Subject: Fuel rail assembly and leak test line

Hello,

We build four-injector fuel rails in small batches for engine makers. Today this is hand work, with no proof of what was pressed, tightened or tested. We need a manually loaded assembly and leak test line, two sets a year as our plants change over, at about €170,000 each.

The rail is 380 mm long and 24 mm square, with injectors at 64 mm pitch, and weighs up to 3 kg complete. It has an 8 mm inlet at one end and an M10 x 1 pressure sensor near the other. It arrives with a code at the inlet end. The injectors' O-rings arrive dry and need oil. Each injector needs 500 N to press in, and the sensor 30 N m. We want every force and torque recorded, then a leak test with air at 4 bar. Good rails get a permanent mark and a printed label.

One operator should finish about one rail a minute. The rail is laid in 800 to 1,050 mm above the floor, and no part of it should lie more than 150 mm behind the work surface's front edge. A reversed rail, or a missing or high injector, must stop the cycle. Setting masters must be at hand for the daily check.

Nobody may reach a moving tool, from the front or anywhere else. Please work out distances to ISO 13855.

The space is 3.7 m wide, 1.6 m deep and 2.6 m high, and the floor takes 1,200 kg. We supply three-phase 400 V, 5 kW at most, and dry air at 6 bar. The marking equipment must come out for repair without dismantling the rest.

I understand you have welding, machining, sheet metal work, printing and assembly in house, and suppliers for castings, mouldings, extrusions, grinding and coating. Use whatever suits two sets a year.

Regards,
Production engineering

The designer's answer:

**What a rail asks of the line**

Four injectors at 500 N make 2 kN downward. The sensor needs 30 N m about a horizontal axis. At 4 bar, each 10 mm injector bore pushes its injector out with 0.4 × 78.5 = 31 N, or 126 N for four.

The operator loads at the front edge, but the tools must stand well behind a light curtain. So each jig travels 300 mm on a shuttle, from 20 mm behind the table's edge to 320 mm.

**Splitting the work**

| Choice | Alternative | Why it loses |
|---|---|---|
| Two fixed stations; the operator carries the rail across a 475 mm gap | One dial with four jigs | Jigs 420 × 205 mm need a dial of about 930 mm, an indexer and four jig sets. The marker is then built in. |
| | One station for everything | Loading and pressing wait for the leak test. |
| Four air presses, each with regulator and load cell | Four servo presses | Four more drives, against the price aim. |
| | One common cylinder | 2,000 N / 0.6 MPa needs 65 mm bore, and one reading cannot show which injector was tight. |
| Rodless cylinder for the test shuttle | Rod cylinder | 371 barrel + 15 rod end + 300 stroke = 686 mm; the trough floor is 510 mm. |

Marking sits on a third frame with casters, docked beside station 2. Its transfer takes a passed rail from the test jig, has it marked and lays it back.

**Pressing without losing the force**

Each injector has a 40 mm guided cylinder. It gives 0.6 × 1,257 = 754 N, and its regulator sets 500 N at 0.40 MPa. A 32 mm bore would give only 483 N.

The cylinders hang on ribs between two beams over a low bridge. With both rail clamps at 483 N, the bridge sees 3.0 kN. The front beam takes 43 %, or 1.3 kN. Taken at the middle of 500 mm, that is 160 N m. At its 18 mm tube holes the 75 × 20 mm beam reaches about 14 MPa. Four bars lie 0.2 mm under the jig plate and catch it if overloaded.

**Stopping a wrong rail**

A block on the left nest meets the sensor boss of a reversed rail, which then sits 17 mm high on the left and keeps the left clamp short of its switch. Four sensors look for the injectors in their acetal comb. A light beam crosses the jig's path 9 mm above correctly loaded injectors. Four nozzles oil the O-rings.

**Holding a rail under test**

The rail lies tilted by 20 degrees in open vees, with its injectors pointing up to the rear. The hold-down works along the injectors from behind, and its bed is cut away at the front right corner for the gripper. Two rods clamp the rail; cups keep the injectors in with 0.5 mm clearance.

The hold-down pushes the jig forward with up to 1,057 × cos 20° = 993 N. The shuttle has 483 N, so two 16 mm pins lock the jig.

The inlet enters a floating stainless head through a cone that gathers 2 mm, but the head floats only 1 mm each way, so the inlet must lie within that. The 2 mm O-ring has 1.6 mm of radial room, a squeeze of 20 %.

**What each axis needs and has**

| Axis | Need | Available |
|---|---|---|
| Press | 500 N | 754 N |
| Nut runner | 30 N m | 0.72 × 50 × 0.85 = 30.6 N m; 51 peak |
| Hold-down, 50 mm bore, pulling | 1,000 N | 0.6 × 1,762 = 1,057 N |
| Inlet seal | 600 N allowed for; the test air pushes back 0.4 × 50 = 20 N | 754 N |
| Lift, with 3 kg rail | under 50 N | about 250 N upward |
| Marking traverse | about 22 N for 11 kg at 2 m/s² (mass estimated) | 0.9 × 2π × 1.27 / 0.005 = 1,436 N |

At 50 N m, two dowels 26 mm apart take 1.9 kN each. On 12 mm of a 6 mm pin that is 27 MPa.

The marking traverse is a 400 W servo on a 20 × 5 ball screw. The rail lies unclamped in its nests, and a controlled ramp of 2 m/s² keeps it there: it would climb its 20° seat only above 9.81 × tan 20° = 3.6 m/s². The gripper's vees close under the rail's corners, so the rail's weight does not rest on friction.

**Making two sets a year**

Patterns and moulds cannot pay back at this volume, so every special piece comes from bar, plate, sheet or stock section. This also serves the price.

| Pieces | Material | Process and what it asks |
|---|---|---|
| Legs, rails, upper frames | 6063-T6 T-slot section | Sawn, drilled, tapped; square ends and hidden end screws |
| Tables, deck, crown | 6061-T6 plate | Routed; rounded inside corners |
| Jig plates, bridge, beams, cheeks, curtain bars | 6061-T6 | Milled; mostly flat outlines, inside corners of 6 mm radius or more |
| Overload bars, gripper fingers | 7075-T6 | Milled |
| Nests, comb, rests | Acetal | Milled or sawn; spares the rail's surface |
| Pushers, seal head and cap | Stainless 304 | Turned |
| Round posts | C45 | Sawn bar |
| Steel doors, panels, cabinets | DC01 sheet | Laser-cut, folded; louvres punched, cabinets welded |
| Control strips, visors, monitor-frame shelves | 5052-H32 sheet | Laser-cut; strips and visors folded |
| Module guard | 6063-T6 square tube | Sawn, mitred, welded |
| Clear panes and doors | Polycarbonate | Routed |

Guides, cylinders, ball screw, nut runner, leak tester, marker, curtains and switchgear are bought.

**Lines that cross and move**

Lines between the stations lie in a floor duct. Lines to the marking module pass one plug. Moving units have slack loops.

**Building and servicing it**

Station 1 comes first: its base, then its table, fitted out on the bench with shuttle, jig and nut runner, then upper frame and cabinet. The press bridge is built up separately, set on its posts on that table, reamed and pinned. Station 2 follows in the same order, with the trough, test jig and hold-down on its table. The marking module's base is docked next and built up in place; the signal cabinet's doors, the floor duct and the lines come last. Pins locate the jig plates and datum rails, so they return to the same line after service.

To free the marking module, open its gate in the plant fence, undo two docking screws and the plug, release the lift's leads from under the crown, and raise the levelling feet.

**Check against the brief**

| Target | Verdict |
|---|---|
| 3.7 × 1.6 × 2.6 m | Met by the cell alone: about 3.34 × 1.44 × 2.32 m, tray clamps open. Missed while station 2's rear cabinet doors swing open: about 1.66 m deep, so they need narrower leaves, or the tray must move back. Room for the plant fence has to be worked out |
| 1,200 kg | To be tested; estimate 1,000 kg |
| Two sets a year | Met: no dedicated casting or moulding tools |
| €170,000 | Not costed; air presses, stock sections and manual carrying serve it, but a priced parts list is due before release |
| One rail a minute | To be tested; station 2's moves take about 21 s at rated speeds, leaving 39 s for loading, test and marking |
| Loading 800–1,050 mm high, within 150 mm | Met: rail axis at 945 and 890 mm; farthest injector tip about 106 mm in |
| 500 N and 30 N m, recorded | Met by rating; calibration to be tested. Storing each force value isn't shown: the force monitors are wired to a valve block, and a data path from there to the computer has to be specified |
| Oiling; leak test at 4 bar | To be tested |
| Read code, mark, print label | Equipment provided; to be tested |
| Wrong rail stops cycle | Met by layout for a reversed rail, a missing injector and one over 9 mm too high; sensor settings, and whether the presses catch a smaller error, to be tested |
| Rail up to 3 kg | To be tested: the lift has the force, but the gripper holds the rail 67 mm off its middle, and placing accuracy is unproven |
| Masters at hand | Met: tray at station 1 |
| 400 V, 5 kW; 6 bar | Power met: loads total about 2,450 W. Air not shown: cylinders are sized at 6 bar, and the hold-down needs 5.7 bar after line losses |
| Marker removable | Met for the docked module; the marker's controller stays in station 2's base and unscrews there |
| No reach from the front | Missed for a second person, who can reach the shuttles and the scanner's slide as they run. Missed as delivered below the marking module's deck, where a hand can come up through a window to the marking carriage. For the tools that the curtains stop, to be tested: 80 ms × 2,000 mm/s needs 160 mm. Clamp slides have 162 mm, the hold-down's carriage 163 mm (159.8 mm with no rail, a miss until its edge is cut back), lock pins 169 mm, press yokes, lift and marking carriage about 195 mm, and pushers 230 mm |
| No reach elsewhere | Missed as delivered: the stations' sides and rear, and most of the marking module's right side and rear, are open |

Both stations' curtains, with the short curtain and baffles in the trough, stand 40 mm in front of the line of the posts. On that line the clamp slide, the nearest tool that they stop at station 1, would have 122 mm, or 38 mm too little; here it has 122 + 40 = 162 mm. That is 2 mm to spare on a reckoned 80 ms, so each set's stopping time must be measured first and may not be longer. With no rail in the jig, the hold-down's carriage runs on to 159.8 mm, which is too near; its upper front edge must be cut back. The curtains' beams end about 1,500 mm above the floor, where a hand could reach over them, so a folded visor closes the front above each. A clear pane closes the marking module's front above its deck. Below the deck the front is open, and a hand can come up through the deck's front window, 90 × 56 mm, to the marking carriage, whose arm is only about 70 mm away in plan.

No set may run at a plant until a plant fence closes the outer sides, the gap between the stations, the rear and the marking module's front below its deck, with an interlocked gate to let the module out. Its line, height and gate have to be worked out for each plant; the model that follows doesn't have it.

The shuttles and the scanner's slide run while the jigs break the beams, on two-hand buttons that guard the operator but not a second person; before release their moving force must be cut until it cannot hurt a hand. How far it can fall before a jig no longer arrives needs a trial, and the model has no regulators for it yet.

Four other weak spots stay open:
- The hold-down has only 6 % in hand, so low air pressure stops the test. If losses and friction take more, it needs a larger bore.
- The outstretched transfer may place the rail 2.5 mm off (estimate, to be tested); the seats gather 2.8 mm. Its play and sag must be worked out first.
- Station 2's rear right corner overhangs its prop by about 520 mm. The estimated 35 MPa is still to be worked out in full and tested.
- The traverse motor is far stronger than marking needs, so a torque limit must be set in its drive.

design.py (build123d, millimetres) builds the pieces and their assembly, and ends with product, the parts list, where each made piece names the folder of its shop programs. Its other words: bodies: what moves as one, the first standing still; joins: how the copies of a body hold; joints: a tree, each at 0 in the pose drawn; stops: copies that meet at the end of a range; loops: pins that close a linkage; couples: gears, screws, belts and cables; cables: drawn only; order: each copy with the way it comes from, and how far; show: about six seconds of the product at work; stands: false if it is held, hung or bolted down; mounted: what a wall, door or bench holds; yearly: how many are made in a year; spec: the ratings, loads, sizes and flows of such a product; drives: what moves each axis; tools: tool points with their payload; tolerances: datums, sizes and fits that matter, by piece. Part 1 of 7:

FILE: design.py
"""Two-station fuel rail assembly and leak test cell with a marking module on casters.

Sizes come first, then the pieces, then the fitting of the pieces in the order of assembly.
A screw joint is stated once, where it is fitted; it gives its holes to the pieces that it passes.
"""

import math
from collections import defaultdict, namedtuple
from contextlib import contextmanager
from functools import cache, wraps

from build123d import *


# ---------------------------------------------------------------- stations
TABLE, TABLE_T, DEPTH, TOP = 850, 20, 900, 2320
LEFT_1, WIDTH_1 = 0, 850
LEFT_2, WIDTH_2 = 1325, 1025
LEG, RAIL, BAR = 100, 50, 40  # square T-slot sections of legs, base rails and upper frames
SLOT_W, SLOT_LIP, SLOT_ROOM, SLOT_STEP, SLOT_DEPTH, SLOT_FLOOR = 8.2, 4, 20, 7.5, 11.5, 10
CORE_BORE, KEY_HOLE, CORNER_VOID, LEG_VOID, PROFILE_WALL = 6.8, 7, 9, 22, 3
LEG_BOTTOM, BASE_BOTTOM = 145, 210
UNDER_TABLE, BASE_FLOOR = TABLE - TABLE_T, BASE_BOTTOM + RAIL
FOOT_D, FOOT_T, FOOT_RIM, FOOT_BOSS, FOOT_H, ANCHOR_CIRCLE = 190, 15, 10, 70, 40, 140
SHROUD_H, SHROUD_T = 100, 5
FOOT_PLATE, STUD_D, STUD_L = (110, 110, 18), 16, 140
STUD_HEAD, STUD_POCKET, STUD_HOLE = (24, 10), (36, 14), 17.5
STUB_L, STUB_Y = 110, (200, 700)
LEVELLER_D, LEVELLER_STUD = 80, 12
DOOR_POST_Y, DOOR_JAMB_Y = 525, 130
POST_Y, BEAM_TOP, SHELF_Z = 120, 1600, 1765
HEAD_FRONT_1, HEAD_BACK = 305, 500  # middles of the monitor frames' posts
MULLION_1, MULLION_2, MONITOR_RAIL_Z = 595, 420, 2235
TABLE_SCREW_X, FLOOR_SCREW_X, FLOOR_WINDOW_SHIFT, CABINET_SCREWS_Y = 190, 200, 10, (600, 820)
REAR_WINDOW, FRONT_WINDOW = (160, 790, 100, 80), (100, 185, 70, 70)  # x, y, length, width
GAP_W, GAP_D, WELL_WALL, WELL_FRONT, WELL_END_T = 400, 520, 20, 10, 10  # table 2 is open at the front, over a well
WING_RAIL = (WIDTH_2 - GAP_W) // 2 - WELL_WALL - LEG

# ---------------------------------------------------------------- doors, panels, cabinets
SHEET, STRIP_T, PANE_T, SHELF_T, FLOOR_T, BEND_K = 1.5, 2, 5, 3, 5, 0.38
DOOR_GAP, DOOR_LIP, HINGE_INSET, HANDLE_INSET = 2, 15, 60, 75
FRONT_DOOR_H, SIDE_DOOR_H = UNDER_TABLE - 2 * RAIL - BASE_FLOOR, UNDER_TABLE - RAIL - BASE_FLOOR
FRONT_DOOR_1, FRONT_DOOR_2 = WIDTH_1 / 2 - LEG, WIDTH_2 / 2 - LEG
SIDE_DOOR_1, SIDE_DOOR_2 = DOOR_POST_Y - RAIL / 2 - LEG, DOOR_POST_Y - DOOR_JAMB_Y - RAIL
LOUVRE, LOUVRE_PITCH, LOUVRES, LOUVRE_X = (130, 16, 6), 24, 9, 180
HINGE_LEAF, HINGE_HOLE = (35, 40, 6), 25
HANDLE, HANDLE_PITCH = (36, 140, 7), 120
PANEL_CLIP, CLIP_PITCH, CLIP_SCREW = (46, 20, 5), 480, 14
CATCH, CATCH_INSET = (40, 12), 50
LOCK_INSET, LOCK_RISE, LOCK_GRIP, LOCK_PLAY, LOCK_CAM, KEEPER = 130, 45, 14, 0.5, (35, 20, 4), (40, 25, 3)
PANEL_LAP = 35  # fixed panels lap over the rails
CABINET_Y, CABINET_H, CABINET_T, JAMB_W = HEAD_BACK + BAR / 2, TOP - BEAM_TOP, 2, 45
CABINET_D = DEPTH - CABINET_Y
CABINET_DOOR_1, CABINET_DOOR_2 = WIDTH_1 / 2 - JAMB_W, WIDTH_2 / 2 - JAMB_W
CABINET_SLOT, CABINET_SLOT_AT, GLAND_AT = (160, 70), (150, 790), (150, 720)  # cable entries
ENTRY_PLATE, ENTRY_SCREWS = (190, 100, 3), (170, 80)
FLOOR_DUCT, DUCT_Y, DUCT_RAMP, DUCT_WALL = (435, 110, 34), 625, 45, 3  # across the aisle
FAN, FAN_AT, VENT_AT = (120, 120, 38), (690, 1750), (720, 2150)  # in the left wall
ISOLATOR, ISOLATOR_AT = (60, 60, 48), (830, 1800)  # in the left wall
BACKPLATE, BACKPLATE_GAP, BACKPLATE_SCREWS = (740, 640, 3), 15, (700, 600)
DIN_L, DIN_ROWS, DUCT, DUCT_ROWS = 480, (240, 0, -225), (500, 40, 60), (113, -122)
MONITOR, SCREEN, MONITOR_Z, MONITOR_X1, MONITOR_X2, VESA = (455, 380, 50), (395, 285), 2015, 320, 692, 100
STRIP_H1, STRIP_H2, STRIP_TOP, STRIP_LIP, BUTTON_HOLE = 115, 152, 1722, 34, 22.5
GAUGE_X1, BUTTONS_X1, GAUGE_X2 = 400, (493, 573, 667, 747), 837
CURTAIN, LOWEST_BEAM = (26, 670, 22), 18  # the beams begin just above the shuttle rails
# The curtains stand 40 mm in front of their posts, which leaves the nearest tool 162 mm; visors close the front above them.
CURTAIN_Y, CURTAIN_BAR_Y, CURTAIN_BAR_1, CURTAIN_BAR_2 = POST_Y - 40, POST_Y - 21, (68, 747, 20), (68, 712, 20)
VISOR_Y, VISOR_1, VISOR_2 = POST_Y - 57, (WIDTH_1, 220, 112), (WIDTH_2 - 2 * BAR - 4, 68, 77)  # length, reach, drop
VISOR_TOP_1, VISOR_TOP_2, VISOR_SCREWS = BEAM_TOP + STRIP_T, 1567, (650, 700)
HAND_BUTTON, HAND_BUTTON_INSET = (60, 46, 45), 55
GUARD_PANE_H, GUARD_PANE_Z, GUARD_PANE_L, GUARD_PANE_R = 485, 1138, 200, 170
SHORT_SILL, SILL_Y = 120, POST_Y + 35  # gate brackets, panes and bridge posts leave 25 mm beside the jig (ISO 13854)
PILLAR_D, PILLAR_L = 20, 185
UPPER_SHELF, MONITOR_PLATE = (330, 345, SHELF_T), (610, 500, SHELF_T)

# ---------------------------------------------------------------- workpiece
FUEL_RAIL, FUEL_RAIL_Z, RAIL_CHAMFER, COLLAR_X, COLLAR_W, INLET = (380, 24), TABLE + 95, 5, 126, 8, (8, 15)
INJECTORS, INJECTOR_TOP, SENSOR_X = (-96, -32, 32, 96), 90, 170
INJECTOR_D, CUP_TOP = 18, 24  # an injector is loaded 8 mm high, with its O-ring on the mouth of its cup
NOTCH_W, SEAT_PLAY, MILL_R = 24.4, 0.3, 6
OVERTRAVEL = 3  # press, clamps and hold-down meet the work this far before their end stops

# ---------------------------------------------------------------- guides and cylinders
Guide = namedtuple("Guide", "w h block_w block_l height across along screw thread")
GUIDE_15, GUIDE_20 = Guide(15, 15, 34, 61, 28, 26, 26, 4, 5), Guide(20, 17.5, 44, 77, 30, 32, 36, 5, 6)
GUIDE_PITCH, GUIDE_PLAY = 60, 0.05
Plain = namedtuple("Plain", "bore stroke side rod cap nose")
SHUTTLE_CYL, FEED_CYL, SCAN_CYL = Plain(32, 300, 45, 12, 28, 15), Plain(25, 100, 40, 12, 24, 12), Plain(20, 100, 32, 10, 20, 12)
CLAMP_CYL, HOLD_CYL, PIN_CYL = Plain(32, 25, 48, 12, 40, 15), Plain(50, 100, 64, 16, 30, 15), Plain(25, 25, 40, 16, 22, 42)
TRANSFER_CYL, TRANSFER_TUBE = Plain(40, 500, 60, 16, 30, 12), 50
Guided = namedtuple("Guided", "bore stroke width thick rods gauge length")
PRESS_CYL, SIDE_CYL = Guided(40, 50, 90, 50, 12, 64, 95), Guided(12, 10, 52, 22, 6, 40, 44)
SEAL_CYL, LIFT_CYL = Guided(40, 30, 78, 80, 10, 60, 75), Guided(25, 150, 93, 42, 16, 67, 195)
Rodless = namedtuple("Rodless", "bore stroke side cover cap saddle height")
RODLESS_CYL = Rodless(32, SHUTTLE_CYL.stroke, 46, 76, 40, 80, 58)
PISTON, YOKE_GAP, YOKE_T, AIR_PRESSURE = 15, 2, 14, 0.6  # MPa

# ---------------------------------------------------------------- shuttles
JIG_X1, JIG_X2 = LEFT_1 + 440, LEFT_2 + WIDTH_2 / 2
JIG_FRONT, JIG_D, JIG_T, JIG_W1, LOAD_Y = -80, 205, 16, 420, 20
JIG_Z = TABLE + GUIDE_15.height
JIG_TOP, WORK_Y = JIG_Z + JIG_T, LOAD_Y + SHUTTLE_CYL.stroke
SHUTTLE_GAUGE, SHUTTLE_RAIL, SHUTTLE_BLOCKS = 200, 430, (32, 94)
DOG, DOG_Y = (36, 85, 20), 90
STOP_BLOCK, ABSORBER, ABSORBER_OUT = (70, 26, 15), (12, 50), 18
ANVIL, ANVILS_X, ANVIL_Y, ANVIL_GAP = (48, 250), (-160, -52, 52, 160), 280, 0.2  # overload bars under the jig
PROXIMITY, SENSING_GAP = (8, 50, 57), 4.5  # thread, its length, whole length
LIGHT_SENSOR, LIGHT_SENSOR_AT = (8, 28, 31), (46, 64)  # its tip's y, its height over the rail's axis
SEAT_H = FUEL_RAIL_Z - FUEL_RAIL[1] / 2 - JIG_TOP
NEST, RAIL_SUPPORT, END_SUPPORT, INJECTOR_GUIDE, GUIDE_Y = (60, 58, 24), (40, 40), (28, 38), (230, 128, 12), 68
UNLOAD_LIFT = 20  # the finished rail is lifted over the nests' lips and pulled forward out of the comb
COMB_T, COMB_BAR, COMB_NECK, COMB_RISE = 10, 12, 10, CUP_TOP + UNLOAD_LIFT + 1
CLIP_BORE, CLIP_MOUTH, CLIP_WALL, CLIP_LIP, CLIP_FLARE = INJECTOR_D + 0.4, INJECTOR_D - 0.6, 2.5, 4, 20
NOZZLE_RISE, NOZZLE_OUT, NOZZLE_ELBOW = CUP_TOP + 4, 20, (7, 12)
OIL_BAR, OIL_BAR_Y, DOSER, DOSER_PITCH = (190, 22, 40), 110, (20, 148), 50
REVERSE_STOP, REVERSE_GAP, REVERSE_SCREWS = (16, 30, 34), 1.5, 15
END_SUPPORT_X, GUSSET, GUSSET_TOE = 175, (64, 116, 12), (16, 14)
SIDE_CLAMP_X, SIDE_RISER = 70, (52, 44, 34)
JIG_VALVES_AT, JIG_BOX_AT = (162, -50), (-175, 97)

# ---------------------------------------------------------------- test jig; its seats slope up toward the rear
SLOPE, TEST_RAIL_Z, TEST_JIG_Z = 20, TABLE + 40, TABLE - 60
WELL_FLOOR, WELL_FLOOR_T, WELL_GAUGE, WELL_SCREWS = TEST_JIG_Z - RODLESS_CYL.height, 15, 300, (-225, -80, 60, 215)
RAIL_BAR = (32, SHUTTLE_RAIL, RODLESS_CYL.height - GUIDE_15.height)
TEST_JIG_W, TEST_JIG_FRONT, TEST_JIG_BACK, TEST_JIG_MOUTH = GAP_W - 10, -35, 185, (200, 80)
CHEEK_T, CHEEK_X, CHEEK_BAR, CHEEK_CHIN, SEAT_BACK = 10, COLLAR_X - COLLAR_W - SEAT_PLAY, 15, 25, 15  # CHEEK_X: the outer face
SEAT_LEAD_IN = 2.5  # guides the rail's collars home in the seats that the transfer loads
CRADLE, CRADLE_DROP, CRADLE_GROOVE = (95, 130, 20), 50, (14, 4)
INJECTOR_REST, REST_AT, BACK_PLATE = (12, CRADLE_DROP + CRADLE_GROOVE[1] - INJECTOR_D / 2), 45, (2 * (CHEEK_X - CHEEK_T), 100, 12)
JIG_LUG, PIN_GUIDE, PIN_BUSH, PIN_PLAY = (30, 74, 28), (44, 34, 22), 20, 0.2
# Under the light curtain, the well is shut by a short second curtain where the jig passes, and by baffles below that.
WELL_CURTAIN, WELL_CURTAIN_Z, WELL_CURTAIN_FLANGE, WELL_BEAMS = (24, 86, WELL_WALL - 1), TEST_JIG_Z - 10, (56, 44), 70
WELL_NOTCH, WELL_CURTAIN_SCREWS = WELL_CURTAIN[0] + 2, 44
CASCADE_HOLE, CASCADE_Y, CASCADE_SOCKET = 10, POST_Y + 30, (40, 18)  # the socket's height and depth on the main curtain
INNER_BAFFLE, OUTER_BAFFLE, BAFFLES_X, BAFFLE_INSET = (100, RODLESS_CYL.side, 12), (28, RODLESS_CYL.side, 12), (79, 184), 7

# ---------------------------------------------------------------- ball screw axis
STROKE, LEAD, SCREW_D, JOURNAL_D, SCREW_END_D, SCREW_HEIGHT = 200, 5, 20, 15, 12, 80
AXIS_W, AXIS_T, AXIS_GAUGE, BUFFER = 200, 25, 140, (20, 15)
CARRIAGE_W, CARRIAGE_T, CARRIAGE_L = 184, 20, 170
AXIS_L = CARRIAGE_L + STROKE + 2 * BUFFER[1]  # from the head plate to the tail bracket
CARRIAGE_TOP = GUIDE_20.height + CARRIAGE_T
NUT_BLOCK_W, NUT_BLOCK_T, NUT_INSET, NUT_D, NUT_CIRCLE, NUT_FLANGE = 70, 50, 10, 36, 47, (58, 44, 10)
BEARING, HEAD_T, HEAD_REACH, TAIL = (15, 32, 9), 28, 128, (80, 104, 20)
BEARING_Z = HEAD_T - 2 - 2 * BEARING[2]
MOTOR_FLANGE, MOTOR_PILOT, MOTOR_CIRCLE, MOTOR_SHAFT, MOTOR_L = 80, 70, 90, (19, 35), 112  # 80 mm servo flange
MOTOR_MOUNT, COUPLING, COUPLING_Z, CAP_T, CAP_CIRCLE, CAP_BORE = (90, 90, 77), (40, 50), 46, 8, 52, 27
MOTOR_NM, HUB_SLIT, HUB_SCREW_R, CAP_GAP = 1.27, 1.5, 14, 0.4

# ---------------------------------------------------------------- station 1 tooling
LOAD_CELL, CELL_FLANGE, CELL_STUD, CELL_LEAD = (26, 36), (46, 6, 36), 9, 16  # flange: diameter, thickness, screw pitch
PUSHER_D, PUSHER_L, PUSHER_CUP, PUSHER_CONE, PRESS_FORCE = 20, 34, (10, 6), 30, 2000
BRIDGE, BRIDGE_Y, BRIDGE_Z, BRIDGE_SLOT = (530, 240, 20), 305, 1070, 52
BRIDGE_TOP, BRIDGE_POST = BRIDGE_Z + BRIDGE[2], (200, BRIDGE_Z - TABLE, 30)
UPRIGHT, UPRIGHT_CAP, RAIL_STOP, CLAMP_X = (200, 256, 20), (28, 205, 14), (200, 16, 22), 178
CLAMP_Z, CLAMP_GAUGE, CLAMP_RAIL, CLAMP_RAIL_Z, CLAMP_BLOCK_Z, CHECK_VALVE = 1176, 116, 200, 1220, 1198, (90, 46, 24)
CLAMP_SLIDE, CLAMP_WEB, ROD_JOINT, FINGER_W = (156, 110, 16), 25, (72, 16, 16), 24
CLAMP_OUT = GUIDE_15.height + CLAMP_SLIDE[2] / 2  # from the upright's face to the cylinder's axis
PRESS_TRAVEL = PRESS_CYL.stroke - OVERTRAVEL
PRESS_Z = FUEL_RAIL_Z + INJECTOR_TOP - PUSHER_CUP[1] + PUSHER_L + LOAD_CELL[1] + YOKE_T + YOKE_GAP + PRESS_TRAVEL
PRESS_RIB_T, FRONT_BEAM, REAR_BEAM, BEAM_SCREWS = 12, (BRIDGE[0], 75, 20), (2 * CLAMP_X + UPRIGHT[2], 140, 20), 20
REGULATOR, REGULATOR_RISE = (26, 30, 36), 18
SCAN_RAIL, SCAN_X, SCAN_CARRIAGE, SCAN_DOG, SCAN_RISE = 180, JIG_X1 - 58, (116, 76, 12), (30, 58, 12), 55
SCAN_DIP, SCAN_NOSE, SCAN_WINDOW = 60, 26, (40, 18)  # the scanner looks down at the loaded rail
HEAD_BRACKET, HEADS_X, STALK, STALK_SEAT, STALK_PITCH, FORCE_MONITOR = (124, 50, 20), JIG_X1 - 25, (10, 80), 16, 100, (42, 32, 66)
GATE_BRACKET, GATE_Y, GATE_Z = (54, 214, 12), 176, FUEL_RAIL_Z + 107  # a beam just over the loose injectors
MOUNTING_RAIL, MOUNTING_RAILS_X, MOUNTING_RAIL_Y = 400, (240, 324), 450
RUNNER_BASE, RUNNER_BASE_Y, RUNNER_RAIL, RUNNER_GAUGE = (190, 290, 12), 575, 240, 70
RUNNER_SLIDE, RUNNER_Y, REACTION_T, FEED_X, RUNNER_STOP = (106, 130, 20), 545, 15, -85, (44, 50, 15)
FEED_STAND = (FEED_CYL.side, FUEL_RAIL_Z - FEED_CYL.side / 2 - TABLE - RUNNER_BASE[2], FEED_CYL.cap)
RUNNER, SOCKET, SQUARE_DRIVE = (52, 190), (32, 84), 9.53  # 3/8 inch square, ISO 1174
OILER_STAND, OILER, OILER_AT = (130, 220, 20), (100, 60, 45), (130, 250)
TRAY, TRAY_AT, TRAY_TURN = (370, 180, 12), (-83, -99, 900), 45
TRAY_BRACKET, TRAY_NEST, MASTER_BLOCK, TRAY_NEST_X, TOGGLE_X, TOGGLE_Y = (120, 80, 16, 12), (50, 45), (165, 80, 65), 60, 145, 68
TOGGLE_ARM_PIN, TOGGLE_HANDLE_PIN, TOGGLE_LOWER_PIN, TOGGLE_UPPER_PIN = (0, 32), (20, 12), (20, 34), (21, 62)  # forward, up; just past centre
TOGGLE_REACH, TOGGLE_SWING, TOGGLE_HANDLE, TOGGLE_SHEET, TOGGLE_FOOT = 68, 55, 135, 3, (48, 44)
SETTING_GAUGE, GAUGE_TONGUE = (66, 56, 20), (20, 44)

# ---------------------------------------------------------------- station 2 tooling
ROUND_POST_D, CROWN_Z, CROWN, CROWN_AT = 40, 1500, (630, 370, 20), (LEFT_2 + 495, 335)
LEFT_POSTS, RIGHT_POSTS = ((215, 185), (215, 385)), ((775, 185), (775, 490))
# The hold-down is measured from the rail's axis at the test place: across, up the slope, and square to it.
BED_X, BED_ALONG, BED_UNDER, BED_T, BED_SLOT = (-225, 35, 135), (-60, 128, 420), 165, 20, (0, 255, 40, 262)
BED_TOP, SIDE_FRAME_T, FRAME_RIM, FRAME_LEG, FRAME_ARCH, FRAME_BACK = BED_UNDER + BED_T, 15, 20, 40, (130, 60), 350
END_BEAM = (BED_X[1] - BED_X[0], 80, 15)
HOLD_PLATE, HOLD_PLATE_RISE, HOLD_ROD_X, HOLD_ARM, HOLD_HORN = (212, 44, 15), 8, 64, (148, 30), 16
HOLD_TRAVEL, INJECTOR_GAP = HOLD_CYL.stroke - OVERTRAVEL, 0.5  # the rods clamp the rail; the cups only keep the injectors in
HOLD_FACE = INJECTOR_TOP + INJECTOR_GAP - PUSHER_CUP[1] + PUSHER_L + HOLD_TRAVEL
HOLD_BACK = HOLD_FACE + HOLD_PLATE[2]
HOLD_ARM_SCREWS, INSTRUMENTS_X, RESERVOIR_AT = (80, 135), -175, (JIG_X2, 770)
HOLD_GAUGE, HOLD_BLOCKS, HOLD_RAILS_END = 200, (130, 290, 352), 390  # blocks: front left, front right, both rear ones
SEAL_X, VALVE_PANEL, VALVE_PANEL_AT = JIG_X2 - 264, (200, 195, 15), (LEFT_2 + 60, 385)
SEAL_PIN_PITCH, SEAL_PIN_SLOT = 53, (7, 6.02, 13)
SEAL_HEAD, SEAL_FLANGE, SEAL_RING = (38, 20), (76, 8.3), (7.5, 2)
SEAL_CAP, SEAL_RECESS, SEAL_BORE, SEAL_LAND, SEAL_CONE = (34, 6), 2, INLET[0] + 0.5, 1, 20
FLOAT_PITCH, FLOAT_HOLE, SHOULDER_SCREW = 58, 12, (8, 10, 6, 11)  # shoulder, its length, thread, its length
SCANNER_POST, SCANNER_FOOT, SCANNER, SCANNER_AT = (112, 175, 15), (34, 66), (60, 40, 35), (JIG_X2 + 221, 160)
REGULATOR_POST, REGULATOR_POST_AT, TEST_REGULATOR = (36, 400, 15), (LEFT_2 + 835, 232), (90, 50, 50)
TESTER_WALL, TESTER_SHELF, TESTER_AT = (200, 240, 20), (240, 210, 12), (LEFT_2 + 775, 680)

# ---------------------------------------------------------------- side module
MODULE_X, MODULE_Y, MODULE_W, MODULE_D, MODULE_BOTTOM = LEFT_2 + WIDTH_2 + 10, 100, 525, 1050, 135
DECK_TOP, DECK_WINDOWS = TABLE + TABLE_T, ((255, 925, 130, 140), (225, 98, 90, 56))
CASTER_PLATE, LEVELLER_INSET, CASTER_WHEEL, CASTER_TOP = (170, 170, 12), 128, (75, 28), (70, 70, 5)
TUBE, TUBE_WALL, GUARD_TOP, GUARD_POST_Y = 50, 4, 1790, 345
PLUG_HEAD, PLUG_SHANK = 4, 14  # closes the guard's open tube
ANNEX_W, ANNEX_D, ANNEX_TOP = 530, 240, 1590
REAR_PROP_X = MODULE_X - ANNEX_W - BAR / 2  # station 2's rear right post stands at the annex's end, and the corner overhangs
HOOD_OUT, HOOD_IN, HOOD_Z, GUARD_LAP = 155, 40, (1150, 1400), 18
DOCK_PLATE, DOCK_PITCH, DOCK_Z = (90, 40, 10), 50, 500
TRAVERSE_X, TRAVERSE_HEAD_Y, BASE_WING = MODULE_X + 265, 785, (-250, -65, -555)  # the wing's left, right and front edges
BASE_SCREWS, MARK_TRAVEL = ((-40, -50), (40, -50), (-40, -185), (40, -185), (-225, -50), (-225, -290), (-100, -480)), STROKE - 10
CARRIAGE_ARM, ARM_HAUNCH = (-475, -135, -210, -25), (-185, 60)  # left, right, front and rear edges, from the carriage's middle
GRIP_X, NEST_Z, MARKING_NEST = 67, TABLE + 128, (24, 2)  # the nest's half width, and its lips over the rail's axis
MARKING_X = JIG_X2 + TRANSFER_CYL.stroke  # the rail's middle on the carriage
LIFT_X = MARKING_X + GRIP_X
NEST_RISE = NEST_Z - DECK_TOP - AXIS_T - CARRIAGE_TOP
GRIPPER, JAW, JAW_STROKE, JAW_OUT, GRIP_DROP, GRIP_FINGER = (56, 46, 45), (10, 28, 18), 10, 14, 45, (12, 30)
JAW_TRAVEL = JAW_STROKE - 2  # the fingers meet the rail before the jaws meet their end stops
GRIPPER_PORTS, GRIPPER_PORTS_Z = (36, 6, 10), -30
GRIPPER_PLATE, LIFT_STOP_AT = (64, 90, 12), (36, -34)
TRANSFER_UPRIGHT, TRANSFER_UPRIGHT_X, TRANSFER_Z = (150, 280, 20), MODULE_X + 115, 1215
GUIDE_BRACKET, BUSH_HOUSING, CROSSHEAD, CROSSHEAD_DROP = (80, 277, 20), (TRANSFER_CYL.side, 124, 72), (70, 215, 15), 60
SHAFT, SHAFT_RISE, SHAFT_PITCH = (20, 590), 105, 60
GUIDE_BUSH, BUSH_FLANGE = (32, 80), (54, 8, 43)  # the sizes of an LMF20L
MARKER_HEAD, MARK_AT, STYLUS_L, STYLUS_GAP = (70, 80, 150), 160, 50, 5  # the stylus marks the rail's free end
MARKER_COLUMN, COLUMN_FOOT, COLUMN_THROAT, COLUMN_NOSE = (260, 245, 20), 80, 108, -110  # from the rail's axis under the stylus
HOOD_W = GUARD_POST_Y - 1.5 * TUBE
UPPER_PANEL_H, LOWER_PANEL_H = GUARD_TOP - TUBE - HOOD_Z[1] - 2, HOOD_Z[0] - DECK_TOP - TUBE - 2
CASTER_H, CASTER_TRAIL, CASTER_INSET = MODULE_BOTTOM - CASTER_PLATE[2], 22, 36

# ---------------------------------------------------------------- instruments
EAR, EAR_T = 16, 3
PC, RUNNER_CONTROL, LEAK_TESTER, PRINTER = (540, 200, 235), (80, 180, 495), (170, 130, 140), (190, 200, 160)
OIL_TANK, AIR_UNIT, MANIFOLD, RESERVOIR = (160, 160, 260), (220, 70, 190), (150, 80, 55), (260, 100, 110)
VALVE_PAIR, MANIFOLD_PORTS = (50, 36, 34), 10
TEST_VALVES, REFERENCE_LEAK, MARKER_CONTROL, SENSOR_BOX = (90, 70, 50), (54, 54, 50), (100, 180, 110), (20, 50, 70)
SERVO_DRIVE, MAINS_FILTER, MODULE_PLUG = (170, 65, 170), (120, 60, 70), (110, 55, 90)
MAINS_D, GLAND_L, EARTH_STUD_H, BEND = 10, (22, 10), 10, 3.4  # a cable bends at BEND diameters

# ---------------------------------------------------------------- screws
PITCH = {3: 0.5, 4: 0.7, 5: 0.8, 6: 1, 8: 1.25, 10: 1.5, 12: 1.75, 16: 2}
TAP_DRILL = {3: 2.5, 4: 3.3, 5: 4.2, 6: 5, 8: 6.8, 10: 8.5, 12: 10.2, 16: 14}
CLEARANCE = {3: 3.4, 4: 4.5, 5: 5.5, 6: 6.6, 8: 9, 10: 11}
CAP_HEAD = {3: 5.5, 4: 7, 5: 8.5, 6: 10, 8: 13, 10: 16}
COUNTERBORE = {3: 6.5, 4: 8, 5: 10, 6: 11, 8: 15, 10: 18}
BUTTON_HEAD = {4: (7.6, 2.2), 5: (9.5, 2.75), 6: (10.5, 3.3), 8: (14, 4.4)}
HEX_KEY = {3: 2.5, 4: 3, 5: 4, 6: 5, 8: 6, 10: 8}
NUTS = {4: (7, 3.2), 5: (8, 4.7), 6: (10, 5.2), 12: (18, 10.8), 16: (24, 14.8)}
THIN_NUTS = {8: (13, 4), 12: (18, 6)}  # pitch 1
WASHERS = {4: (4.3, 9, 0.8), 5: (5.3, 10, 1), 6: (6.4, 12, 1.6), 8: (8.4, 16, 1.6), 16: (17, 30, 3)}
CLINCH_HOLE, LEAD_IN = 6.4, 0.5
LENGTHS = (6, 8, 10, 12, 16, 20, 25, 30, 35, 40, 45, 50, 55, 60, 65, 70, 80, 100)
DOWEL_LENGTHS, REAM_STOCK, REAM_SHORT = (12, 16, 20, 24, 28, 32, 40), 0.2, 0.5
DATUM_D, DATUM_L, DATUM_PROUD, DATUM_INSET = 6, 12, 3, 35
DRILL_POINT = 118

# ---------------------------------------------------------------- materials and finishes
ALU, EXTRUSION, ALU_SHEET = "aluminium 6061-T6", "aluminium 6063-T6", "aluminium 5052-H32"
STEEL, SHEET_STEEL, C45, STAINLESS = "mild steel S235", "steel DC01", "steel C45", "stainless steel 304"
HARD_ALU, ACETAL, POLYCARBONATE = "aluminium 7075-T6", "acetal (POM)", "PC"
BLACK, GREY, SILVER, DARK = "#141414 paint", "#858894 paint", "#a4a4a6 paint", "#3c3c40 paint"
CREAM, OLIVE, YELLOW, TAN = "#cccb9c paint", "#b4b286 paint", "#d6d672 paint", "#dfa470 paint"
LILAC, WHITE, ORANGE, BLUE = "#bfc1dc paint", "#e4e4e0 paint", "#d2701c paint", "#1c1ca0 paint"
TEAL, GREEN, LEMON = "#3f948a paint", "#b2dcb0 paint", "#e2e08c paint"
PALE, SMOKED, RED = "#cfd0e6 paint", "#a89868 clear plastic", "#dc5c68 paint"

UP, DOWN, RIGHT, LEFT, BACK, FRONT = (Vector(v) for v in ((0, 0, 1), (0, 0, -1), (1, 0, 0), (-1, 0, 0), (0, 1, 0), (0, -1, 0)))
ON_BASE = (Align.CENTER, Align.CENTER, Align.MIN)
SIDES = (-1, 1)


# ================================================================ the list of pieces and their holes
Hole = namedtuple("Hole", "kind at way d depth through")  # kind: drill, tap, counterbore, bore or ream (H7), lead-in
PIECES, MAKERS = {}, {}
HOLES = defaultdict(list)


def listed(entry, name=None, **sizes):
    """Enters a piece in the parts list. The piece is its blank with the holes of its screw joints."""

    def enter(blank):
        title = name or blank.__name__.removeprefix("make_").replace("_", " ").capitalize()

        @wraps(blank)
        def make():
            return drilled(blank(), HOLES[title])

        make.title, make.blank = title, blank
        make.__dict__.update(sizes)
        PIECES[title] = dict(entry, folder=blank.__name__.removeprefix("make_")) if "bought" not in entry else dict(entry)
        MAKERS[title] = make
        return make

    return enter


def made(material, finish, **sizes):
    return listed({"material": material, "finish": finish}, **sizes)


def anodised(colour, alloy=ALU, **sizes):
    """Tooling and profiles are anodised and dyed, which leaves their seats true and sheds no chips."""
    return made(alloy, colour.split()[0] + " anodised", **sizes)


def profile(section, length, colour=BLACK):
    return anodised(colour, EXTRUSION, section=section, length=length)


def bought(what, grams, finish, material="steel", size=None, **more):
    return listed({"bought": what, "grams": grams, "finish": finish, "material": material, **more}, size=size)


def male(d, start, end, pitch=None):
    return {"male": True, "d": d, "pitch": pitch or PITCH[d], "from": [0, 0, start], "to": [0, 0, end]}


def female(d, start, end, pitch=None):
    return dict(male(d, start, end, pitch), male=False)


def pilot_depth(hole):
    """How deep the tap drill of a blind thread goes at its full diameter."""
    return hole.depth + 2 * PITCH[hole.d]


def point_length(d):
    return d / 2 / math.tan(math.radians(DRILL_POINT / 2))


@cache
def hole_shape(kind, d, depth, through):
    if kind == "lead-in":
        return turned([(0, 0), (d / 2 + depth, 0), (d / 2 - depth, 2 * depth), (0, 2 * depth)])
    steps = [(0, 0), (d / 2, 0), (d / 2, depth)]
    if kind == "tap" and not through:
        core, end = TAP_DRILL[d], pilot_depth(Hole(kind, None, None, d, depth, through))
        steps += [(core / 2, depth), (core / 2, end), (0, end + point_length(core))]
    elif kind == "ream" and not through:
        core, end = d - REAM_STOCK, depth + REAM_SHORT
        steps += [(core / 2, depth), (core / 2, end), (0, end + point_length(core))]
    else:
        steps += [(0, depth + (point_length(d) if kind == "drill" and not through else 0))]
    return turned(steps)


def drilled(blank, holes):
    if not holes:
        return blank
    cutters = [Plane(h.at, z_dir=h.way).location * hole_shape(h.kind, h.d, h.depth, h.through) for h in holes]
    with BuildPart() as part:
        add(blank)
        add(cutters, mode=Mode.SUBTRACT)
    return part.part


# ================================================================ shapes that many pieces share
def turned(outline):
    """A round piece about Z from its half section, (radius, height)."""
    with BuildPart() as part:
        with BuildSketch(Plane.XZ) as half:
            Polygon(*outline, align=None)
        revolve(half.sketch, Axis.Z)
    return part.part


def stepped(*steps, bore=0):
    """A round piece about Z from its steps, (diameter, from, to)."""
    outline = [p for d, low, high in steps for p in ((d / 2, low), (d / 2, high))]
    return turned([(bore / 2, steps[0][1]), *outline, (bore / 2, steps[-1][2])])


def plate(length, width, thick, radius=0, centre=(0, 0), windows=()):
    """A flat piece lying on z = 0. windows: (x, y, length, width)."""
    with BuildPart() as part:
        with BuildSketch() as outline:
            with Locations(centre):
                RectangleRounded(length, width, radius) if radius else Rectangle(length, width)
            for x, y, across, along in windows:
                with Locations((x, y)):
                    RectangleRounded(across, along, MILL_R + 2, mode=Mode.SUBTRACT)
        extrude(outline.sketch, thick)
    return part.part


def upright(length, height, thick):
    """A plate whose origin is the middle of the edge that it stands on."""
    return plate(length, height, thick, centre=(0, height / 2))


def rounded_polygon(corners):
    """A corner (x, y, radius) is rounded."""
    points = [c[:2] for c in corners]
    clockwise = sum(a[0] * b[1] - a[1] * b[0] for a, b in zip(points, points[1:] + points[:1])) < 0
    with BuildSketch() as outline:
        Polygon(*(points[::-1] if clockwise else points), align=None)
        for x, y, radius in (c for c in corners if len(c) == 3):
            fillet(outline.vertices().sort_by_distance((x, y, 0))[0], radius)
    return outline.sketch


def contoured(corners, thick, windows=(), openings=()):
    """A flat piece from its outline. windows: (x, y, length, width); openings: further outlines."""
    outer, *inner = (rounded_polygon(points) for points in (corners, *openings))
    with BuildPart() as part:
        with BuildSketch() as outline:
            add(outer)
            for opening in inner:
                add(opening, mode=Mode.SUBTRACT)
            for x, y, across, along in windows:
                with Locations((x, y)):
                    RectangleRounded(across, along, MILL_R + 2, mode=Mode.SUBTRACT)
        extrude(outline.sketch, thick, dir=UP)
    return part.part


def mirrored(side):
    """A whole outline from its half toward +X."""
    return [*side, *((-x, *rest) for x, *rest in side[::-1])]


def sloped(along, off, angle=SLOPE):
    """A point given up the slope and square to it, as (rearward, up)."""
    turn = math.radians(angle)
    return along * math.cos(turn) - off * math.sin(turn), along * math.sin(turn) + off * math.cos(turn)


def on_slope(y, off):
    """The point at y of the sloping line that passes off above the origin."""
    turn = math.radians(SLOPE)
    return y, y * math.tan(turn) + off / math.cos(turn)


def channel(length, width, thick, lip):
    """A sheet with its show face on z = 0 and both ends folded back; the inside radius is its thickness."""
    with BuildPart() as part:
        with BuildSketch(Plane.XZ) as section:
            with Locations((0, -lip)):
                RectangleRounded(length, 2 * lip, 2 * thick)
                RectangleRounded(length - 2 * thick, 2 * (lip - thick), thick, mode=Mode.SUBTRACT)
            with Locations((0, -2 * lip)):
                Rectangle(length + 2, 2 * lip, mode=Mode.SUBTRACT)
        extrude(section.sketch, width / 2, both=True)
    return part.part


def quarter_turns(points):
    for _ in range(4):
        yield points
        points = [(-y, x) for x, y in points]


def slot_lines(section):
    """Where the slots and core bores of a section lie."""
    return (-RAIL / 2, RAIL / 2) if section == LEG else (0,)


def profile_section(section):
    """Outline, voids and bore centres of a T-slot section (slot 8)."""
    face = section / 2
    flank = [(SLOT_W / 2, 0), (SLOT_W / 2, SLOT_LIP), (SLOT_ROOM / 2, SLOT_LIP), (SLOT_ROOM / 2, SLOT_STEP), (SLOT_FLOOR / 2, SLOT_DEPTH)]
    slot = [(-x, deep) for x, deep in flank] + flank[::-1]
    side = [(1.5 - face, -face), *((line + x, deep - face) for line in slot_lines(section) for x, deep in slot), (face - 1.5, -face)]
    far = face - PROFILE_WALL
    near = far - CORNER_VOID
    voids = list(quarter_turns([(near, near), (far, near), (far, far), (near, far)])) if section > BAR else []
    if section == LEG:
        arm = [(-LEG_VOID / 2, -far), (LEG_VOID / 2, -far), (LEG_VOID / 2, -LEG_VOID / 2)]
        voids.append([p for points in quarter_turns(arm) for p in points])
    return [p for points in quarter_turns(side) for p in points], voids, [(x, y) for x in slot_lines(section) for y in slot_lines(section)]


def extrusion(make):
    """A length of T-slot section along Z."""
    outline, voids, bores = profile_section(make.section)
    with BuildPart() as part:
        with BuildSketch() as section:
            Polygon(*outline, align=None)
            for void in voids:
                Polygon(*void, align=None, mode=Mode.SUBTRACT)
            with Locations(*bores):
                Circle(CORE_BORE / 2, mode=Mode.SUBTRACT)
        extrude(section.sketch, make.length)
    return part.part


def guard_tube(length, mitres=(0, 0)):
    return made(EXTRUSION, LILAC, length=length, mitres=mitres)


def square_tube(make):
    """A length of square tube along Z, measured on its axis; a mitre shortens the side toward +X."""
    start, end = (TUBE / 2 * math.tan(math.radians(m)) for m in make.mitres)
    with BuildPart() as part:
        with BuildSketch(Plane.XY.offset(-TUBE)) as section:
            Rectangle(TUBE, TUBE)
            Rectangle(TUBE - 2 * TUBE_WALL, TUBE - 2 * TUBE_WALL, mode=Mode.SUBTRACT)
        extrude(section.sketch, make.length + 2 * TUBE)
        with BuildSketch(Plane.XZ) as cuts:
            Polygon((-TUBE, -2 * start), (TUBE, 2 * start), (TUBE, make.length - 2 * end), (-TUBE, make.length + 2 * end), align=None)
        extrude(cuts.sketch, TUBE, both=True, mode=Mode.INTERSECT)
    return part.part


def grid(across, along, x=0, y=0):
    """The corners of a hole pattern; a pitch of 0 gives a pair."""
    return list(dict.fromkeys((x + i * across / 2, y + j * along / 2) for i in SIDES for j in SIDES))


def circle_of(d, count, start=45):
    return [(d / 2 * math.cos(a), d / 2 * math.sin(a)) for a in (math.radians(start + k * 360 / count) for k in range(count))]


# ================================================================ made pieces: frames
@profile(LEG, UNDER_TABLE - LEG_BOTTOM, "#8a8a8c")
def make_leg():
    return extrusion(make_leg)


@profile(RAIL, DEPTH - 2 * LEG)
def make_base_side_rail():
    return extrusion(make_base_side_rail)


@profile(RAIL, WIDTH_1 - 2 * LEG)
def make_short_base_rail():
    return extrusion(make_short_base_rail)


@profile(RAIL, WIDTH_2 - 2 * LEG)
def make_long_base_rail():
    return extrusion(make_long_base_rail)


@profile(RAIL, WING_RAIL)
def make_wing_rail():
    return extrusion(make_wing_rail)


@profile(BAR, MOUNTING_RAIL, "#d4d4e4")
def make_mounting_rail():
    return extrusion(make_mounting_rail)


@profile(RAIL, SIDE_DOOR_H)
def make_door_post():
    return extrusion(make_door_post)


@profile(RAIL, STUB_L, "#8a8a8c")
def make_stub_leg():
    return extrusion(make_stub_leg)


@profile(BAR, BEAM_TOP - TABLE)
def make_post():
    return extrusion(make_post)


@profile(BAR, BEAM_TOP - TABLE - 2 * BAR)
def make_rear_prop():
    return extrusion(make_rear_prop)


@profile(BAR, BAR)
def make_corner_block():
    return extrusion(make_corner_block)


@profile(BAR, TOP - TABLE)
def make_tall_post():
    return extrusion(make_tall_post)


@profile(BAR, TOP - BEAM_TOP)
def make_head_post():
    return extrusion(make_head_post)


@profile(BAR, DEPTH - POST_Y - 1.5 * BAR)
def make_side_member():
    return extrusion(make_side_member)


@profile(BAR, WIDTH_1 - 2 * BAR)
def make_short_cross_member():
    return extrusion(make_short_cross_member)


@profile(BAR, WIDTH_2 - 2 * BAR)
def make_long_cross_member():
    return extrusion(make_long_cross_member)


@profile(BAR, HEAD_BACK - HEAD_FRONT_1 - BAR)
def make_short_head_member():
    return extrusion(make_short_head_member)


@profile(BAR, HEAD_BACK - POST_Y - BAR)
def make_long_head_member():
    return extrusion(make_long_head_member)


@profile(BAR, TOP - BAR - SHELF_Z)
def make_mullion():
    return extrusion(make_mullion)


@profile(BAR, MULLION_1 - 1.5 * BAR)
def make_short_monitor_member():
    return extrusion(make_short_monitor_member)


@profile(BAR, WIDTH_2 - MULLION_2 - 1.5 * BAR)
def make_long_monitor_member():
    return extrusion(make_long_monitor_member)


@profile(BAR, SHORT_SILL)
def make_front_sill():
    return extrusion(make_front_sill)


@profile(RAIL, TABLE - MODULE_BOTTOM)
def make_module_leg():
    return extrusion(make_module_leg)


@profile(RAIL, MODULE_D - 2 * RAIL)
def make_module_side_rail():
    return extrusion(make_module_side_rail)


@profile(RAIL, MODULE_W - 2 * RAIL)
def make_module_end_rail():
    return extrusion(make_module_end_rail)


@made(STEEL, "#a49ce4 paint")
def make_round_foot():
    return stepped((FOOT_D, 0, FOOT_RIM), (FOOT_D - 2 * SHROUD_T - 0.6, FOOT_RIM, FOOT_T), (FOOT_BOSS, FOOT_T, FOOT_H), bore=STUD_HOLE)


@made("acrylic", "#4a40c0 clear plastic")
def make_foot_shroud():
    return stepped((FOOT_D, 0, SHROUD_H), bore=FOOT_D - 2 * SHROUD_T)


@made(STEEL, WHITE)
def make_foot_plate():
    return plate(*FOOT_PLATE, radius=10)


@anodised("#c9cce6")
def make_assembly_table():
    slot = (JIG_X1 - LEFT_1, DOG_Y + SHUTTLE_CYL.stroke / 2, DOG[0] + 6, SHUTTLE_CYL.stroke + DOG[2] + 16)
    return plate(WIDTH_1, DEPTH, TABLE_T, 3, (WIDTH_1 / 2, DEPTH / 2), [slot, REAR_WINDOW])


@anodised(WHITE)
def make_test_table():
    edge, front, back = -GAP_W / 2, CURTAIN_Y - WELL_NOTCH / 2, CURTAIN_Y + WELL_NOTCH / 2
    notch = [(edge, front), (edge - WELL_WALL, front, MILL_R), (edge - WELL_WALL, back, MILL_R), (edge, back)]  # for the well's curtain
    gap = [(WIDTH_2 / 2 + x, *rest) for x, *rest in mirrored([(edge, 0, 3), *notch, (edge, GAP_D, 10)])]
    return contoured([(0, 0, 3), *gap, (WIDTH_2, 0, 3), (WIDTH_2, DEPTH, 3), (0, DEPTH, 3)], TABLE_T, [REAR_WINDOW, FRONT_WINDOW])


@anodised(DARK)
def make_well_wall():
    half, high, floor = (GAP_D - WELL_FRONT) / 2, UNDER_TABLE - WELL_FLOOR, WELL_CURTAIN_Z - MILL_R - WELL_FLOOR
    front, back = (CURTAIN_Y + side * WELL_NOTCH / 2 - WELL_FRONT - half for side in SIDES)
    notch = [(back, high), (back, floor, MILL_R), (front, floor, MILL_R), (front, high)]  # for the well's curtain
    return contoured([(-half, 0), (half, 0), (half, high), *notch, (-half, high)], WELL_WALL)


@anodised(DARK)
def make_inner_well_baffle():
    return upright(*INNER_BAFFLE)


@anodised(DARK)
def make_outer_well_baffle():
    return upright(*OUTER_BAFFLE)


@anodised(DARK)
def make_well_end():
    return plate(GAP_W + 2 * WELL_WALL, UNDER_TABLE - WELL_FLOOR, WELL_END_T, 3)


@anodised(DARK)
def make_well_floor():
    return plate(GAP_W + 2 * WELL_WALL, GAP_D - WELL_FRONT, WELL_FLOOR_T, 3)


# ================================================================ made pieces: doors, panels, cabinets
def base_floor(width):
    x, y, *size = REAR_WINDOW
    return plate(width - 2 * LEG - 10, DEPTH - 36, FLOOR_T, windows=[(x + FLOOR_WINDOW_SHIFT - width / 2, y - DEPTH / 2, *size)])


@made(STEEL, TAN)
def make_assembly_floor():
    return base_floor(WIDTH_1)


@made(STEEL, TAN)
def make_test_floor():
    return base_floor(WIDTH_2)


@made(SHEET_STEEL, CREAM)
def make_left_panel():
    return plate(DEPTH - 2 * LEG - 4, SIDE_DOOR_H + 2 * PANEL_LAP, SHEET, 3)


@made(SHEET_STEEL, CREAM)
def make_right_panel():
    return plate(DEPTH - LEG - DOOR_POST_Y - RAIL / 2, SIDE_DOOR_H + 2 * PANEL_LAP, SHEET, 3)


@made(SHEET_STEEL, CREAM)
def make_short_rear_panel():
    return plate(WIDTH_1 - 2 * LEG - 4, SIDE_DOOR_H + 2 * PANEL_LAP, SHEET, 3)


@made(SHEET_STEEL, CREAM)
def make_long_rear_panel():
    return plate(WIDTH_2 - 2 * LEG - 4, SIDE_DOOR_H + 2 * PANEL_LAP, SHEET, 3)


def folded(material, finish, *fold, **sizes):
    return made(material, finish, fold=fold, **sizes)


def steel_door(finish, width, height):
    return folded(SHEET_STEEL, finish, width - 2 * DOOR_GAP, height - 2 * DOOR_GAP, SHEET, DOOR_LIP, opening=(width, height), thick=SHEET)


def clear_door(make):
    width, height = make.opening
    with BuildPart() as part:
        with BuildSketch() as outline:
            RectangleRounded(width - 2 * DOOR_GAP, height - 2 * DOOR_GAP, 2)
        extrude(outline.sketch, -make.thick)
    return part.part


def louvre_centres(make):
    return [(LOUVRE_X - make.opening[0] / 2, (k - (LOUVRES - 1) / 2) * LOUVRE_PITCH) for k in range(LOUVRES)]


def louvred(make):
    length, width, height = LOUVRE
    with BuildPart() as hood:
        with BuildSketch(Plane.YZ):
            Polygon((-width / 2, 0), (width / 2, 0), (width / 2, height), align=None)
        extrude(amount=length / 2, both=True)
        for side in SIDES:
            split(bisect_by=Plane((side * length / 2, 0, 0), z_dir=(-side * width, 0, -width)))
    blank = channel(*make.fold)
    with BuildPart() as part:
        add(blank)
        with Locations(*louvre_centres(make)):
            add(hood.part)
        with Locations(*((x, y, -SHEET) for x, y in louvre_centres(make))):
            add(hood.part, mode=Mode.SUBTRACT)
    return part.part


@steel_door(OLIVE, FRONT_DOOR_1, FRONT_DOOR_H)
def make_front_door():
    return channel(*make_front_door.fold)


@made(POLYCARBONATE, "#b8b890 clear plastic", opening=(FRONT_DOOR_2, SIDE_DOOR_H), thick=PANE_T)
def make_clear_front_door():
    return clear_door(make_clear_front_door)


@made(POLYCARBONATE, "clear", opening=(FRONT_DOOR_2, SIDE_DOOR_H), thick=PANE_T)
def make_clear_second_leaf():  # it has no pull, and is opened by its edge after the other
    return clear_door(make_clear_second_leaf)


@steel_door(CREAM, SIDE_DOOR_1, SIDE_DOOR_H)
def make_wide_louvred_door():
    return louvred(make_wide_louvred_door)


@steel_door(CREAM, SIDE_DOOR_2, SIDE_DOOR_H)
def make_narrow_louvred_door():
    return louvred(make_narrow_louvred_door)


@folded(SHEET_STEEL, YELLOW, WIDTH_1, CABINET_D, CABINET_T, CABINET_H)
def make_cabinet_shell():
    return channel(*make_cabinet_shell.fold)


def cabinet_wall(width, thick):
    half, high = width / 2 - thick, CABINET_H - thick
    return contoured([(-half, 0), (half, 0), (half, high, thick), (-half, high, thick)], thick)


@made(SHEET_STEEL, YELLOW)
def make_cabinet_wall():
    return cabinet_wall(WIDTH_1, CABINET_T)


def cabinet_floor(width, thick, depth):
    slot = (CABINET_SLOT_AT[0] - width / 2, CABINET_SLOT_AT[1] - (DEPTH - depth / 2), *CABINET_SLOT)
    return plate(width - 2 * thick, depth, thick, windows=[slot])


@made(SHEET_STEEL, YELLOW)
def make_cabinet_floor():
    return cabinet_floor(WIDTH_1, CABINET_T, CABINET_D - CABINET_T)


@made(SHEET_STEEL, YELLOW)
def make_cabinet_jamb():
    return plate(JAMB_W - CABINET_T, CABINET_H - 4 * CABINET_T, CABINET_T)


@made(STEEL, YELLOW)
def make_backplate_boss():
    return stepped((16, 0, BACKPLATE_GAP))


@steel_door(YELLOW, CABINET_DOOR_1, CABINET_H - 2 * CABINET_T)
def make_cabinet_door():
    return channel(*make_cabinet_door.fold)


@steel_door(YELLOW, CABINET_DOOR_1, CABINET_H - 2 * CABINET_T)
def make_right_cabinet_door():  # its lock's hole is the mirror of the other's
    return channel(*make_right_cabinet_door.fold)


@made(STEEL, YELLOW)
def make_lock_keeper():
    return upright(*KEEPER)

@made("galvanised steel DX51D", "zinc steel")
def make_backplate():
    return plate(*BACKPLATE, radius=4)


@folded(SHEET_STEEL, PALE, WIDTH_2, CABINET_D, CABINET_T, CABINET_H)
def make_signal_cabinet_shell():
    return channel(*make_signal_cabinet_shell.fold)


@made(SHEET_STEEL, PALE)
def make_signal_cabinet_wall():
    return cabinet_wall(WIDTH_2, CABINET_T)


@made(SHEET_STEEL, PALE)
def make_signal_cabinet_floor():
    return cabinet_floor(WIDTH_2, CABINET_T, CABINET_D - CABINET_T)


@made(SHEET_STEEL, PALE)
def make_signal_cabinet_jamb():
    return make_cabinet_jamb.blank()


@steel_door(PALE, CABINET_DOOR_2, CABINET_H - 2 * CABINET_T)
def make_signal_cabinet_door():
    return channel(*make_signal_cabinet_door.fold)


@made(ALU_SHEET, BLACK)
def make_monitor_plate():
    return plate(*MONITOR_PLATE, radius=3, windows=[(0, -170, 120, 40)])


@folded(ALU_SHEET, TEAL, WIDTH_1 - 2 * BAR, STRIP_H1, STRIP_T, STRIP_LIP)
def make_assembly_control_strip():
    return channel(*make_assembly_control_strip.fold)


@folded(ALU_SHEET, "#9c9c9a paint", WIDTH_2 - 2 * BAR, STRIP_H2, STRIP_T, STRIP_LIP)
def make_test_control_strip():
    return channel(*make_test_control_strip.fold)


def visor(length, reach, drop):
    """A sheet that lies over a curtain and is folded down in front of it; the origin is its upper front edge."""
    t = STRIP_T
    return contoured([(0, 0, 2 * t), (reach, 0), (reach, -t), (t, -t, t), (t, -drop), (0, -drop)], length)


@made(ALU_SHEET, BLACK)
def make_assembly_visor():
    return visor(*VISOR_1)


@made(ALU_SHEET, BLACK)
def make_test_visor():
    return visor(*VISOR_2)


@anodised(BLACK, size=CURTAIN_BAR_1)
def make_long_curtain_bar():
    return plate(*CURTAIN_BAR_1)


@anodised(BLACK, size=CURTAIN_BAR_2)
def make_short_curtain_bar():
    return plate(*CURTAIN_BAR_2)


@folded(SHEET_STEEL, "#d8d8ac paint", HEAD_BACK - HEAD_FRONT_1 - BAR, TOP - BAR - BEAM_TOP - 4, SHEET, STRIP_LIP)
def make_head_side_panel():
    return channel(*make_head_side_panel.fold)


@made(POLYCARBONATE, SMOKED)
def make_head_side_pane():
    return plate(HEAD_BACK - POST_Y + 24, TOP - SHELF_Z + 10, PANE_T, 3)


@made(POLYCARBONATE, "#8c84d4 clear plastic")
def make_left_guard_pane():
    return plate(GUARD_PANE_L, GUARD_PANE_H, PANE_T, 3)


@made(POLYCARBONATE, "#8c84d4 clear plastic")
def make_right_guard_pane():
    return plate(GUARD_PANE_R, GUARD_PANE_H, PANE_T, 3)


@made(ALU_SHEET, TAN)
def make_controller_shelf():
    return plate(WIDTH_1 - MULLION_1 - 1.5 * BAR - 6, HEAD_BACK - HEAD_FRONT_1 + 30, SHELF_T, 3)


@made(ALU_SHEET, TAN)
def make_left_shelf():
    return plate(MULLION_2 - 1.5 * BAR - 6, HEAD_BACK - POST_Y + 30, SHELF_T, 3)


@made(ALU_SHEET, TAN)
def make_right_shelf():
    return plate(WIDTH_2 - MULLION_2 - 1.5 * BAR - 6, HEAD_BACK - POST_Y + 30, SHELF_T, 3)


@made(ALU_SHEET, TAN)
def make_upper_shelf():
    return plate(*UPPER_SHELF, radius=3)


@anodised(WHITE)
def make_pillar():
    return stepped((PILLAR_D, 0, PILLAR_L))


# ================================================================ made pieces: shuttles and jigs
@anodised(SILVER)
def make_drive_dog():
    return upright(*DOG)


@anodised("#8a8a30")
def make_stop_block():
    return upright(*STOP_BLOCK)


@anodised("#48403c", HARD_ALU)
def make_anvil():
    return plate(*ANVIL, GUIDE_15.height - ANVIL_GAP, 4)


@anodised(ORANGE)
def make_assembly_jig_plate():
    return plate(JIG_W1, JIG_D, JIG_T, 12, (0, JIG_FRONT + JIG_D / 2))


@made(ACETAL, "white plastic")
def make_nest():
    (wide, high, thick), half = NEST, NOTCH_W / 2
    side = [(wide / 2, 0), (wide / 2, high, 3), (half, high, 2), (half, SEAT_H, MILL_R)]
    return contoured(mirrored(side), thick)


@anodised("#7a2028")
def make_rail_support():
    return plate(*RAIL_SUPPORT, SEAT_H, 4)


@anodised("#78c088")
def make_injector_guide():
    return upright(*INJECTOR_GUIDE)


@made(ACETAL, "white plastic")
def make_injector_comb():
    """Four spring clips on a bar; y = 0 is the rail's axis. The injectors drop in from above, and leave by the mouths with about 25 N in all."""
    back, ring, mouth = GUIDE_Y - INJECTOR_GUIDE[2] - LOAD_Y, CLIP_BORE / 2 + CLIP_WALL, CLIP_MOUTH / 2
    flare = mouth + (ring - CLIP_LIP) * math.tan(math.radians(CLIP_FLARE))
    with BuildPart() as part:
        with BuildSketch() as outline:
            with Locations((0, back - COMB_BAR / 2)):
                Rectangle(INJECTOR_GUIDE[0], COMB_BAR)
            with Locations(*((x, 0) for x in INJECTORS)):
                Circle(ring)
                Rectangle(COMB_NECK, back, align=(Align.CENTER, Align.MIN))
            fillet([v for v in outline.vertices() if 1 < v.Y < back - 1 and abs(v.X) < max(INJECTORS) + COMB_NECK], MILL_R)
            with Locations(*((x, 0) for x in INJECTORS)):
                Circle(CLIP_BORE / 2, mode=Mode.SUBTRACT)
                Polygon((-mouth, 0), (-mouth, -CLIP_LIP), (-flare, -ring), (flare, -ring), (mouth, -CLIP_LIP), (mouth, 0), align=None, mode=Mode.SUBTRACT)
        extrude(outline.sketch, COMB_T)
    return part.part


@anodised(GREY)
def make_reverse_stop():  # the sensor boss of a reversed rail lands on it, 17 mm before the rail would seat
    return plate(*REVERSE_STOP, radius=2)


@made(ACETAL, "#58b8d0 plastic")
def make_end_support():
    return plate(*END_SUPPORT, SEAT_H, 3)


@made(ACETAL, "#e8e8c0 plastic")
def make_inlet_support():
    return plate(*END_SUPPORT, SEAT_H, 3, (0, 6))  # set back from the reverse stop


@anodised("#8cd0a0")
def make_guide_gusset():
    (long, high, thick), (toe, step) = GUSSET, GUSSET_TOE
    return contoured([(0, 0), (long, 0), (long, step), (long - toe - 2, step, MILL_R), (INJECTOR_GUIDE[2] + 4, high, 3), (0, high)], thick)


@anodised("#dce4b0")
def make_side_clamp_riser():
    return plate(*SIDE_RISER, radius=3)


@anodised("#b8c0b0")
def make_test_jig_plate():
    half, (mouth, deep) = TEST_JIG_W / 2, TEST_JIG_MOUTH
    return contoured(mirrored([(mouth / 2, TEST_JIG_FRONT + deep, 10), (mouth / 2, TEST_JIG_FRONT, 3), (half, TEST_JIG_FRONT), (half, TEST_JIG_BACK, 12)]), JIG_T)
